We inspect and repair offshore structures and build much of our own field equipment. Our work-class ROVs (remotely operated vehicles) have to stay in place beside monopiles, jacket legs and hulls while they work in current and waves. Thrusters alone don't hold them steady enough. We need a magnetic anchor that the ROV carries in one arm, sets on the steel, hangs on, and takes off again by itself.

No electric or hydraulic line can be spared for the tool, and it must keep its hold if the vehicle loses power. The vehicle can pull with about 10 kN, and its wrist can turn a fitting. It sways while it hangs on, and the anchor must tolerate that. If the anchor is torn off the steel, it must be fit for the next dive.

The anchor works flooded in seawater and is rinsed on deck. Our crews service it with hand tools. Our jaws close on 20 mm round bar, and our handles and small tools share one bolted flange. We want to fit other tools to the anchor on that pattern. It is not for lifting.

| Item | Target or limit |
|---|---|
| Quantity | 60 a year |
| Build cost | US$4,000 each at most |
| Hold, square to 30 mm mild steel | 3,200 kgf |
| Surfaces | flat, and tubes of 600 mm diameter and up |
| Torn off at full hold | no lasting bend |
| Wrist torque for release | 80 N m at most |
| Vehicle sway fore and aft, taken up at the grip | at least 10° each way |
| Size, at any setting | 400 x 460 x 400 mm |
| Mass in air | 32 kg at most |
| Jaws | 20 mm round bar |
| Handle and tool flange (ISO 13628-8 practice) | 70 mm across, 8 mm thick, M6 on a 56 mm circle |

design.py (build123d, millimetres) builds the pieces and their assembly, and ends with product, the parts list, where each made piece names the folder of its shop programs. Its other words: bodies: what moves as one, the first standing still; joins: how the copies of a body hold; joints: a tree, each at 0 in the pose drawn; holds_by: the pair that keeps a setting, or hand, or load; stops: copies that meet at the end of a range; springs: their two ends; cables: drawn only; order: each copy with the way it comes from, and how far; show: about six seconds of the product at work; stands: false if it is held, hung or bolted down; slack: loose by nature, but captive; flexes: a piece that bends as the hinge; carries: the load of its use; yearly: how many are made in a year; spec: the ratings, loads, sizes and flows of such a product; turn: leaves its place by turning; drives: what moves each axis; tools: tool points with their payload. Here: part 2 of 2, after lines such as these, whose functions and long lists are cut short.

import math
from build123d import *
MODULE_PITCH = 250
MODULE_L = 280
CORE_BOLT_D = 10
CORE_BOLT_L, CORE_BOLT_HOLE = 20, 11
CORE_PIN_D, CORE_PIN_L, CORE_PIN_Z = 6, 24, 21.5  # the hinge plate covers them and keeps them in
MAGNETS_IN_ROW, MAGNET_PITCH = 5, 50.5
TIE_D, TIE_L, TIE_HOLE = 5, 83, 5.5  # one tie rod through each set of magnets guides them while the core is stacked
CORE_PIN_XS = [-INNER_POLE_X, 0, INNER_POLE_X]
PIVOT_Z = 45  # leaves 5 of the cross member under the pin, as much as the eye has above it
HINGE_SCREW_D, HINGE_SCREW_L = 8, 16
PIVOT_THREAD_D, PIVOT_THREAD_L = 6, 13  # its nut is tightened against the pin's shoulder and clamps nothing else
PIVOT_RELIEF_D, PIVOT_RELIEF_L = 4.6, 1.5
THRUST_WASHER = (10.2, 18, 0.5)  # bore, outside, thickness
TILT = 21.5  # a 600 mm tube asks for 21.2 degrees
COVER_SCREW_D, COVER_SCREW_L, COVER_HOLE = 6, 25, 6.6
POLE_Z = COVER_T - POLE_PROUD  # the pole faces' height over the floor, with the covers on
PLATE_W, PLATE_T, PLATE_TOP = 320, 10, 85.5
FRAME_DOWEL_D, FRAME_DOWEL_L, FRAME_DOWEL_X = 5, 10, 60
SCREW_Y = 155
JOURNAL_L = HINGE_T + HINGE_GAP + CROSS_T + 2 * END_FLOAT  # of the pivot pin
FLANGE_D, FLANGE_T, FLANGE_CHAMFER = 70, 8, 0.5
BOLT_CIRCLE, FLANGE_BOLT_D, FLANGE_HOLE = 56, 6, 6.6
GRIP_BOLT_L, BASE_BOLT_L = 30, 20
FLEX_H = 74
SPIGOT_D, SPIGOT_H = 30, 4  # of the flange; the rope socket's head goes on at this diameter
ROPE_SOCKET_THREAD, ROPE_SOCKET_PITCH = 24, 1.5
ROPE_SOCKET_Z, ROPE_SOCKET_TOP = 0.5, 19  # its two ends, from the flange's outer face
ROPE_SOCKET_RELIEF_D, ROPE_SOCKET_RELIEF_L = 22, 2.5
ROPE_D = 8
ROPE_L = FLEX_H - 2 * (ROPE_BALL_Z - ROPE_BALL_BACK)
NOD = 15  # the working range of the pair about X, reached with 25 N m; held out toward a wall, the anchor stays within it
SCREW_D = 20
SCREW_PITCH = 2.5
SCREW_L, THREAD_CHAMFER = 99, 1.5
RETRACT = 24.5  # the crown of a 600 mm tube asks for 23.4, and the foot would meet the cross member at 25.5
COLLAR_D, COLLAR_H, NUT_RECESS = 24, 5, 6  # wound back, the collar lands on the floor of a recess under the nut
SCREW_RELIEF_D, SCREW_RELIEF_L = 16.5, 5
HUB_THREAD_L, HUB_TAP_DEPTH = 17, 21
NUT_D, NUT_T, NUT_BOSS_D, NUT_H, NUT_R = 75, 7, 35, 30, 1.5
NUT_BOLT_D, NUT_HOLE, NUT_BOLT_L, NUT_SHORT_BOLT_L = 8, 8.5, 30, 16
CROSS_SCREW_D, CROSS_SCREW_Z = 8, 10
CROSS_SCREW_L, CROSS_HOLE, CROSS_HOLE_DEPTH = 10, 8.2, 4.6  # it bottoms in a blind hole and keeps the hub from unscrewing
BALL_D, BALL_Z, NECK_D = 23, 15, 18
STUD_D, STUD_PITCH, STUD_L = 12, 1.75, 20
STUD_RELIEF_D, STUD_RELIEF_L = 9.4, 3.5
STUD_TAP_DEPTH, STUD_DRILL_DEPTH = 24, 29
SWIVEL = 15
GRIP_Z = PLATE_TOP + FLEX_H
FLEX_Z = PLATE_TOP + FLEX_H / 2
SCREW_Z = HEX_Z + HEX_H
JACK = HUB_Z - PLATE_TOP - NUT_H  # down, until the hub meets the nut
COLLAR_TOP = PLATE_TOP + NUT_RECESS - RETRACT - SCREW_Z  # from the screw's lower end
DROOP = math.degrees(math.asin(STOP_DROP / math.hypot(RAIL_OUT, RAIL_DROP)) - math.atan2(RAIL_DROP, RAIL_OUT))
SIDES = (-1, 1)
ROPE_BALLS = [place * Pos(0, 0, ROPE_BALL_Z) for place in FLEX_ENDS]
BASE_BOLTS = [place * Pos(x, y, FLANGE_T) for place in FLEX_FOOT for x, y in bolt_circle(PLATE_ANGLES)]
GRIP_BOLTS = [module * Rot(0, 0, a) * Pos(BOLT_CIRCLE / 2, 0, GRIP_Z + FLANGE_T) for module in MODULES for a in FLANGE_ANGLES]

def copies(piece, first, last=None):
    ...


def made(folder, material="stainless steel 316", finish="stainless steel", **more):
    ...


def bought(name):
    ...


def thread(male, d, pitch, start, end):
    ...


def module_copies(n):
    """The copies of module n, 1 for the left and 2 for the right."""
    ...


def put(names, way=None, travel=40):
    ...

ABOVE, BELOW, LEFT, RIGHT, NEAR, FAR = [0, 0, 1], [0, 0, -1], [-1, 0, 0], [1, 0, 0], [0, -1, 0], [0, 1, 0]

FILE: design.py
def module_steps(n):
    """The tie rods go into the first pole; a fixture lowers magnets and poles down them, each row with its marked faces turned the other way.
    The five poles are clamped with their ground faces on a granite plate while the tie nuts are tightened, and must then lie flush within 0.05.
    The core is bolted and pinned into the welded housing and potted, with plugs in the four M8 and two M6 holes while the resin cures.
    The cover then goes on at once, before the module is carried anywhere."""
    own = module_copies(n)
    poles = [own["Inner pole"][0], *own["Centre pole"], own["Inner pole"][1], *own["Outer pole"]]
    stack = [put(own["Tapped pole"]), put(own["Tie rod"], RIGHT)]
    for row, pole in enumerate(poles):
        stack += [put(own["Magnet"][row * MAGNETS_IN_ROW:(row + 1) * MAGNETS_IN_ROW], RIGHT, TIE_L), put([pole], RIGHT, TIE_L)]
    pins = len(CORE_PIN_XS)
    return {"group": f"module {n}", "steps": [
        *stack, put(own["Tie nut"], RIGHT),
        {"group": f"housing {n}", "steps": [put(own["Housing"]), put(own["End block"][:1], NEAR), put(own["End block"][1:], FAR)]},
        put([f"@housing {n}"], ABOVE, 50), put(own["Core washer"], ABOVE), put(own["Core bolt"], ABOVE),
        put(own["Core pin"][:pins], NEAR), put(own["Core pin"][pins:], FAR),
        {"put": own["Potting"], "in_place": "poured"},
        put(own["Cover"], BELOW), put(own["Cover screw"], BELOW)]}


def flex_steps(n):
    """The sockets go on the rope and slide aside while the balls are swaged; then it is proof-loaded.
    The sleeve goes on over primer and a slow, flexible two-part adhesive. While this is wet, a face key through each flange's bore holds the socket by its slots
    and the flange is drawn tight, to 25 N m. The joint then cures in a jig that holds the flanges at FLEX_H, with two pins through both that set their bolt holes in line."""
    low, high = n, n + 2
    return {"group": f"flex joint {n}", "steps": [
        put(copies("Rope ball", low)), put(copies("Rope socket", low), ABOVE, FLEX_H),
        put(copies("Rope socket", high), ABOVE), put(copies("Rope ball", high), ABOVE),
        put(copies("Rubber sleeve", n), ABOVE, 80), put(copies("Joint flange", low), BELOW), put(copies("Joint flange", high), ABOVE)]}


def hinge_steps(end, outward, inward):
    """Both hinge plates of one end are hung on their pivots: end is 1 for the near and 2 for the far one."""
    pair = lambda piece: copies(piece, end) + copies(piece, end + 2)
    from_below = [[25 * v for v in inward], [0, 0, -80]]
    return [put(pair("Thrust washer"), outward), put(pair("Hinge plate"), outward), put(pair("Pivot pin"), outward, 60),
            {"put": pair("Pivot washer"), "path": from_below}, {"put": pair("Pivot nut"), "path": from_below}]


def ring_steps(piece, first, places, lift):
    """Fasteners round the flex joints: each half of a ring comes in from its own end of the frame, then along the bolts."""
    named = list(zip(copies(piece, first, first + len(places) - 1), places))
    return [{"put": [name for name, place in named if (place.position.Y > 1) == (end > 0)], "path": [[0, 0, lift], [0, end * MODULE_L, 0]]} for end in SIDES]


HEAD_WASHERS = len(BASE_BOLTS) + 1
NUT_WASHERS = HEAD_WASHERS + len(GRIP_BOLTS)
ORANGE = "#d8642f paint"
BRONZE = "phosphor bronze"
TURN = 360 / SCREW_PITCH  # degrees of the ring to a millimetre
HOLD_KGF = 3200  # at break-away, square to 30 mm mild steel
HOLD = round(HOLD_KGF * 9.81, -2)
PEEL = round(HOLD * MODULE_L / 2 / (MODULE_L / 2 + SCREW_Y), -2)  # the screw's thrust, about the modules' far ends
RELEASE_TORQUE = 80  # N m, the most that the ROV's wrist may put on the ring, at the stops too

product = {
    "name": "Subsea magnetic anchor, 3200 kgf",
    "yearly": 60,
    "pieces": {
        "Tool plate": made("tool_plate"),
        "Cross member": made("cross_member"),
        "Side rail": made("side_rail"),
        "Housing": made("housing"),
        "End block": made("end_block"),
        "Centre pole": made("centre_pole", "stainless steel 430"),
        "Inner pole": made("inner_pole", "stainless steel 430"),
        "Outer pole": made("outer_pole", "stainless steel 430"),
        "Tapped pole": made("tapped_pole", "stainless steel 430"),
        "Hinge plate": made("hinge_plate"),
        "Pivot pin": made("pivot_pin", threads=[thread(True, PIVOT_THREAD_D, 1, -JOURNAL_L - PIVOT_RELIEF_L, -JOURNAL_L - PIVOT_THREAD_L)]),
        "Joint flange": made("joint_flange", threads=[thread(False, ROPE_SOCKET_THREAD, ROPE_SOCKET_PITCH, 0, FLANGE_T + SPIGOT_H)]),
        "Rope socket": made("rope_socket", threads=[thread(True, ROPE_SOCKET_THREAD, ROPE_SOCKET_PITCH, ROPE_SOCKET_Z, FLANGE_T + SPIGOT_H - ROPE_SOCKET_RELIEF_L)]),
        "Rubber sleeve": made("rubber_sleeve", "rubber EPDM", "black rubber"),
        "Grip flange": made("grip_flange", finish=ORANGE),
        "Post": made("post", finish=ORANGE),
        "Top bar": made("top_bar", finish=ORANGE),
        "Web": made("web", finish=ORANGE),
        "Flange nut": made("flange_nut", BRONZE, "bronze", threads=[thread(False, SCREW_D, SCREW_PITCH, NUT_RECESS, NUT_H)]),
        "Release screw": made("release_screw", threads=[thread(True, SCREW_D, SCREW_PITCH, COLLAR_TOP + SCREW_RELIEF_L, SCREW_L + HUB_THREAD_L),
                                                        thread(False, STUD_D, STUD_PITCH, 0, STUD_TAP_DEPTH)]),
        "Hub": made("hub", finish=ORANGE, threads=[thread(False, SCREW_D, SCREW_PITCH, 0, HUB_TAP_DEPTH)]),
        "Ring": made("ring", finish=ORANGE),
        "Ball stud": made("ball_stud", threads=[thread(True, STUD_D, STUD_PITCH, SCREW_Z - BALL_Z + STUD_RELIEF_L, SCREW_Z - BALL_Z + STUD_L)]),
        "Ball seat": made("ball_seat", BRONZE, "bronze"),
        "Foot": made("foot", set=True),
        "Cover": made("cover", "acetal (POM)", "black plastic"),
        "Magnet": {"bought": "block magnet NdFeB N42 50 x 20 x 5 with 5.5 hole, Ni-Cu-Ni and epoxy coated, north face marked", "material": "NdFeB", "finish": "black paint", "grams": 36.6},
        "Potting": {"bought": "two-part epoxy potting resin, marine grade", "material": "epoxy resin", "finish": "black plastic", "grams": 196},
        "Tie rod": bought(f"ROD M{TIE_D}x{TIE_L}"),
        "Tie nut": bought(f"ISO4035 M{TIE_D}"),
        "Core pin": bought(f"ISO2338 {CORE_PIN_D}x{CORE_PIN_L}"),
        "Core bolt": bought(f"ISO4762 M{CORE_BOLT_D}x{CORE_BOLT_L}"),
        "Core washer": bought(f"ISO7089 M{CORE_BOLT_D}"),
        "Frame dowel": bought(f"ISO2338 {FRAME_DOWEL_D}x{FRAME_DOWEL_L}"),
        "Hinge screw": bought(f"ISO7380 M{HINGE_SCREW_D}x{HINGE_SCREW_L}"),
        "Thrust washer": {"bought": "acetal shim washer {} x {} x {}".format(*THRUST_WASHER), "material": "acetal (POM)", "finish": "black plastic"},
        "Pivot washer": bought(f"large washer ISO 7093 for M{PIVOT_THREAD_D}"),
        "Pivot nut": bought(f"ISO7040 M{PIVOT_THREAD_D}"),
        "Rope ball": bought(f"swage ball with shank, nipple on {ROPE_D} mm 7 x 19 wire rope, breaking load 36 kN"),
        "Flange washer": bought(f"ISO7089 M{FLANGE_BOLT_D}"),
        "Base bolt": bought(f"ISO4762 M{FLANGE_BOLT_D}x{BASE_BOLT_L}"),
        "Grip bolt": bought(f"ISO4762 M{FLANGE_BOLT_D}x{GRIP_BOLT_L}"),
        "Grip nut": bought(f"ISO4032 M{FLANGE_BOLT_D}"),
        "Seat bolt": bought(f"ISO4762 M{NUT_BOLT_D}x{NUT_BOLT_L}"),
        "Short seat bolt": bought(f"ISO4762 M{NUT_BOLT_D}x{NUT_SHORT_BOLT_L}"),
        "Seat nut": bought(f"ISO4032 M{NUT_BOLT_D}"),
        "Cross screw": bought(f"ISO4026 M{CROSS_SCREW_D}x{CROSS_SCREW_L}"),
        "Cover screw": bought(f"ISO4762 M{COVER_SCREW_D}x{COVER_SCREW_L}"),
    },
    "bodies": {
        "frame": ["Tool plate-1"],
        "left module": sum(module_copies(1).values(), []),
        "right module": sum(module_copies(2).values(), []),
        "grip": [*[c for piece in ("Joint flange", "Rope socket") for c in copies(piece, 3, 4)],
                 *copies("Flange washer", HEAD_WASHERS, NUT_WASHERS + len(GRIP_BOLTS) - 1), *copies("Grip bolt", 1, len(GRIP_BOLTS)), *copies("Grip nut", 1, len(GRIP_BOLTS)),
                 *copies("Grip flange", 1, 2), *copies("Post", 1, 2), "Top bar-1", "Web-1"],
        **{f"rope ball {n}": copies("Rope ball", n) for n in range(1, len(ROPE_BALLS) + 1)},
        "screw": ["Release screw-1", "Hub-1", "Ring-1", "Cross screw-1", "Ball stud-1"],
        "foot": ["Foot-1", "Ball seat-1"],
    },
    # The pivot nuts lock themselves, and the cover screws are only greased. Every other fixed thread is set in thread locker, which also keeps it from galling and seals
    # the core bolts; ball stud, hub and rope sockets take the high-strength grade. The locker has no join of its own
    "joins": [
        # TIG with 316L filler. Inside the frame: fillets of 5 on the cross members and in the corners and of 4 on the rails, and a seam 2 deep along the window.
        # Outside, where the jack lifts the nose: each cross member's bevel, filled to its root from end to end, and the four corner seams, 3 deep. Seams are dressed flush.
        *[[member, "Tool plate-1", "weld"] for member in copies("Cross member", 1, 2) + copies("Side rail", 1, 2)],
        *[[rail, member, "weld"] for rail in copies("Side rail", 1, 2) for member in copies("Cross member", 1, 2)],
        # TIG welds of the grip and the ring, dressed before painting. The web's seams fill the grooves beside its saddles from end to end, on both faces, with a throat of 3.
        *[[f"Post-{n}", other, "weld"] for n in (1, 2) for other in (f"Grip flange-{n}", "Top bar-1", "Web-1")],
        ["Web-1", "Top bar-1", "weld"],
        ["Ring-1", "Hub-1", "weld"],
        # TIG seams round the end blocks, welded from outside and dressed flush before the magnets go in
        *[[block, f"Housing-{n}", "weld"] for n in (1, 2) for block in module_copies(n)["End block"]],
        # Each sleeve is bonded to both of its sockets and flanges; the right one's bond to the grip is its upper end under "springs"
        *[[f"{piece}-{n}", f"Rubber sleeve-{2 - n % 2}", "glue"] for piece in ("Rope socket", "Joint flange") for n in (1, 2, 3)],
        ["Ball seat-1", "Foot-1", "press"],
        *[[f"Potting-{n}", copy, "glue"] for n in (1, 2) for piece in ("Housing", "End block", "Centre pole", "Inner pole", "Outer pole", "Tapped pole") for copy in module_copies(n)[piece]],
    ],
    "joints": [
        {"name": "left hinge", "type": "hinge", "on": "frame", "moves": "left module", "at": [-MODULE_PITCH / 2, 0, POLE_Z + PIVOT_Z], "axis": [0, -1, 0],
         "range": [-DROOP, TILT], "holds_by": "load"},
        {"name": "right hinge", "type": "hinge", "on": "frame", "moves": "right module", "at": [MODULE_PITCH / 2, 0, POLE_Z + PIVOT_Z], "axis": [0, 1, 0],
         "range": [-DROOP, TILT], "holds_by": "load"},
        # Both sleeves bend, and they alone guide the grip. Its smaller give in roll, yaw, sway and pull has no joint of its own
        {"name": "flex", "type": "hinge", "on": "frame", "moves": "grip", "at": [0, 0, POLE_Z + FLEX_Z], "axis": [1, 0, 0], "range": [-NOD, NOD], "flexes": "Rubber sleeve-1"},
        *[{"name": f"rope end {n}", "type": "ball", "on": body, "moves": f"rope ball {n}", "at": list(place.position), "axis": [0, 0, 1], "slack": True}
          for n, (body, place) in enumerate(zip(("frame", "frame", "grip", "grip"), ROPE_BALLS), 1)],
        {"name": "release", "type": "screw", "on": "frame", "moves": "screw", "at": [0, -SCREW_Y, POLE_Z + PLATE_TOP], "axis": [0, 0, -1], "pitch": SCREW_PITCH,
         "range": [-RETRACT * TURN, JACK * TURN]},
        {"name": "swivel", "type": "ball", "on": "screw", "moves": "foot", "at": [0, -SCREW_Y, POLE_Z + BALL_Z], "axis": [0, 0, 1],
         "range": {"tilt": [-SWIVEL, SWIVEL], "lean": [-SWIVEL, SWIVEL], "turn": [-180, 180]}, "holds_by": "load"},
    ],
    # The sleeves work in bending and shear as well as end to end
    "springs": [{"copy": f"Rubber sleeve-{n}", "from": ["frame", [side * MODULE_PITCH / 2, 0, POLE_Z + PLATE_TOP + FLANGE_T]], "to": ["grip", [side * MODULE_PITCH / 2, 0, POLE_Z + GRIP_Z - FLANGE_T]]}
                for n, side in enumerate(SIDES, 1)],
    # The two wire ropes, 7 x 19 in 316, each swaged into both of its balls: they carry the pull from the grip to the frame. Nothing is electric.
    "cables": [{"d": ROPE_D, "finish": "stainless steel",
                "through": [[f"rope ball {ball}", [side * MODULE_PITCH / 2, 0, POLE_Z + FLEX_Z + end * ROPE_L / 2], ABOVE] for ball, end in ((n, -1), (n + 2, 1))]}
               for n, side in enumerate(SIDES, 1)],
    "stops": [
        {"joint": "left hinge", "at": TILT, "between": ["Housing-1", "Cross member-1"]},
        {"joint": "right hinge", "at": TILT, "between": ["Housing-2", "Cross member-1"]},
        {"joint": "left hinge", "at": -DROOP, "between": ["Housing-1", "Side rail-1"]},
        {"joint": "right hinge", "at": -DROOP, "between": ["Housing-2", "Side rail-2"]},
        {"joint": "release", "at": JACK * TURN, "between": ["Hub-1", "Flange nut-1"]},
        {"joint": "release", "at": -RETRACT * TURN, "between": ["Release screw-1", "Flange nut-1"]},
    ],
    "order": [
        put(["Tool plate-1"]),
        put(copies("Frame dowel", 1, 4), BELOW),
        put(copies("Cross member", 1, 2), BELOW),
        put(copies("Side rail", 1, 2), BELOW, 60),
        put(["Flange nut-1"], ABOVE),
        put([*copies("Seat bolt", 1, 4), "Short seat bolt-1"], ABOVE),
        put(copies("Seat nut", 1, 4), BELOW, 60),
        {"group": "jack", "steps": [put(["Foot-1"]), put(["Ball seat-1"], ABOVE), put(["Ball stud-1"], ABOVE), put(["Release screw-1"], ABOVE)]},
        put(["@jack"], BELOW, 140),
        {"group": "ring", "steps": [put(["Ring-1"]), put(["Hub-1"], BELOW)]},
        put(["@ring"], ABOVE),
        put(["Cross screw-1"], NEAR),
        flex_steps(1), put(["@flex joint 1"], ABOVE),
        flex_steps(2), put(["@flex joint 2"], ABOVE),
        *ring_steps("Flange washer", 1, BASE_BOLTS, 20),
        *ring_steps("Base bolt", 1, BASE_BOLTS, 35),
        {"group": "grip", "steps": [put(["Top bar-1"]), put(["Web-1"], BELOW), put(["Post-1"], LEFT), put(["Post-2"], RIGHT), put(copies("Grip flange", 1, 2), BELOW)]},
        put(["@grip"], ABOVE),
        *ring_steps("Flange washer", HEAD_WASHERS, GRIP_BOLTS, 20),
        *ring_steps("Grip bolt", 1, GRIP_BOLTS, 45),
        *ring_steps("Flange washer", NUT_WASHERS, GRIP_BOLTS, -20),
        *ring_steps("Grip nut", 1, GRIP_BOLTS, -20),
        *hinge_steps(1, NEAR, FAR),
        *hinge_steps(2, FAR, NEAR),
        module_steps(1), put(["@module 1"], BELOW, 60), put(copies("Hinge screw", 1, 2), NEAR), put(copies("Hinge screw", 3, 4), FAR),
        module_steps(2), put(["@module 2"], BELOW, 60), put(copies("Hinge screw", 5, 6), NEAR), put(copies("Hinge screw", 7, 8), FAR),
    ],
    "show": [
        {"move": {"release": -RETRACT * TURN}, "seconds": 1.5},
        {"move": {"left hinge": TILT, "right hinge": TILT}, "seconds": 1},
        {"move": {"flex": NOD}, "seconds": 0.6},
        {"move": {"flex": -NOD}, "seconds": 0.9},
        {"move": {"flex": 0}, "seconds": 0.6},
        {"move": {"release": JACK * TURN, "left hinge": 0, "right hinge": 0}, "seconds": 2},
        {"move": {"swivel.tilt": SWIVEL / 2}, "seconds": 0.4},
        {"move": {"swivel.tilt": 0, "release": 0}, "seconds": 1},
    ],
    "stands": False,
    "drives": [],
    "tools": [{"on": "Tool plate-1", "at": [0, 0, POLE_Z], "payload_kg": HOLD_KGF}],  # the hold at break-away: it has no rating for lifting
    # The magnets let go at this load; the frame and the grip must take it without lasting bend, which is still to be tested.
    "carries": [{"on": ["Top bar-1"], "newtons": HOLD, "way": ABOVE}],
    "spec": {"size": [350, 390, 365], "grams": 29300,  # with the deck covers on
             "mates": [["Grip flange-1", f"PCD {BOLT_CIRCLE}"], ["Joint flange-1", f"PCD {BOLT_CIRCLE}"], ["Tool plate-1", f"M{FLANGE_BOLT_D}"]],
             "loads": [{"on": "Foot-1", "newtons": PEEL, "way": ABOVE}, {"joint": "release", "newton_metres": RELEASE_TORQUE}]},
}
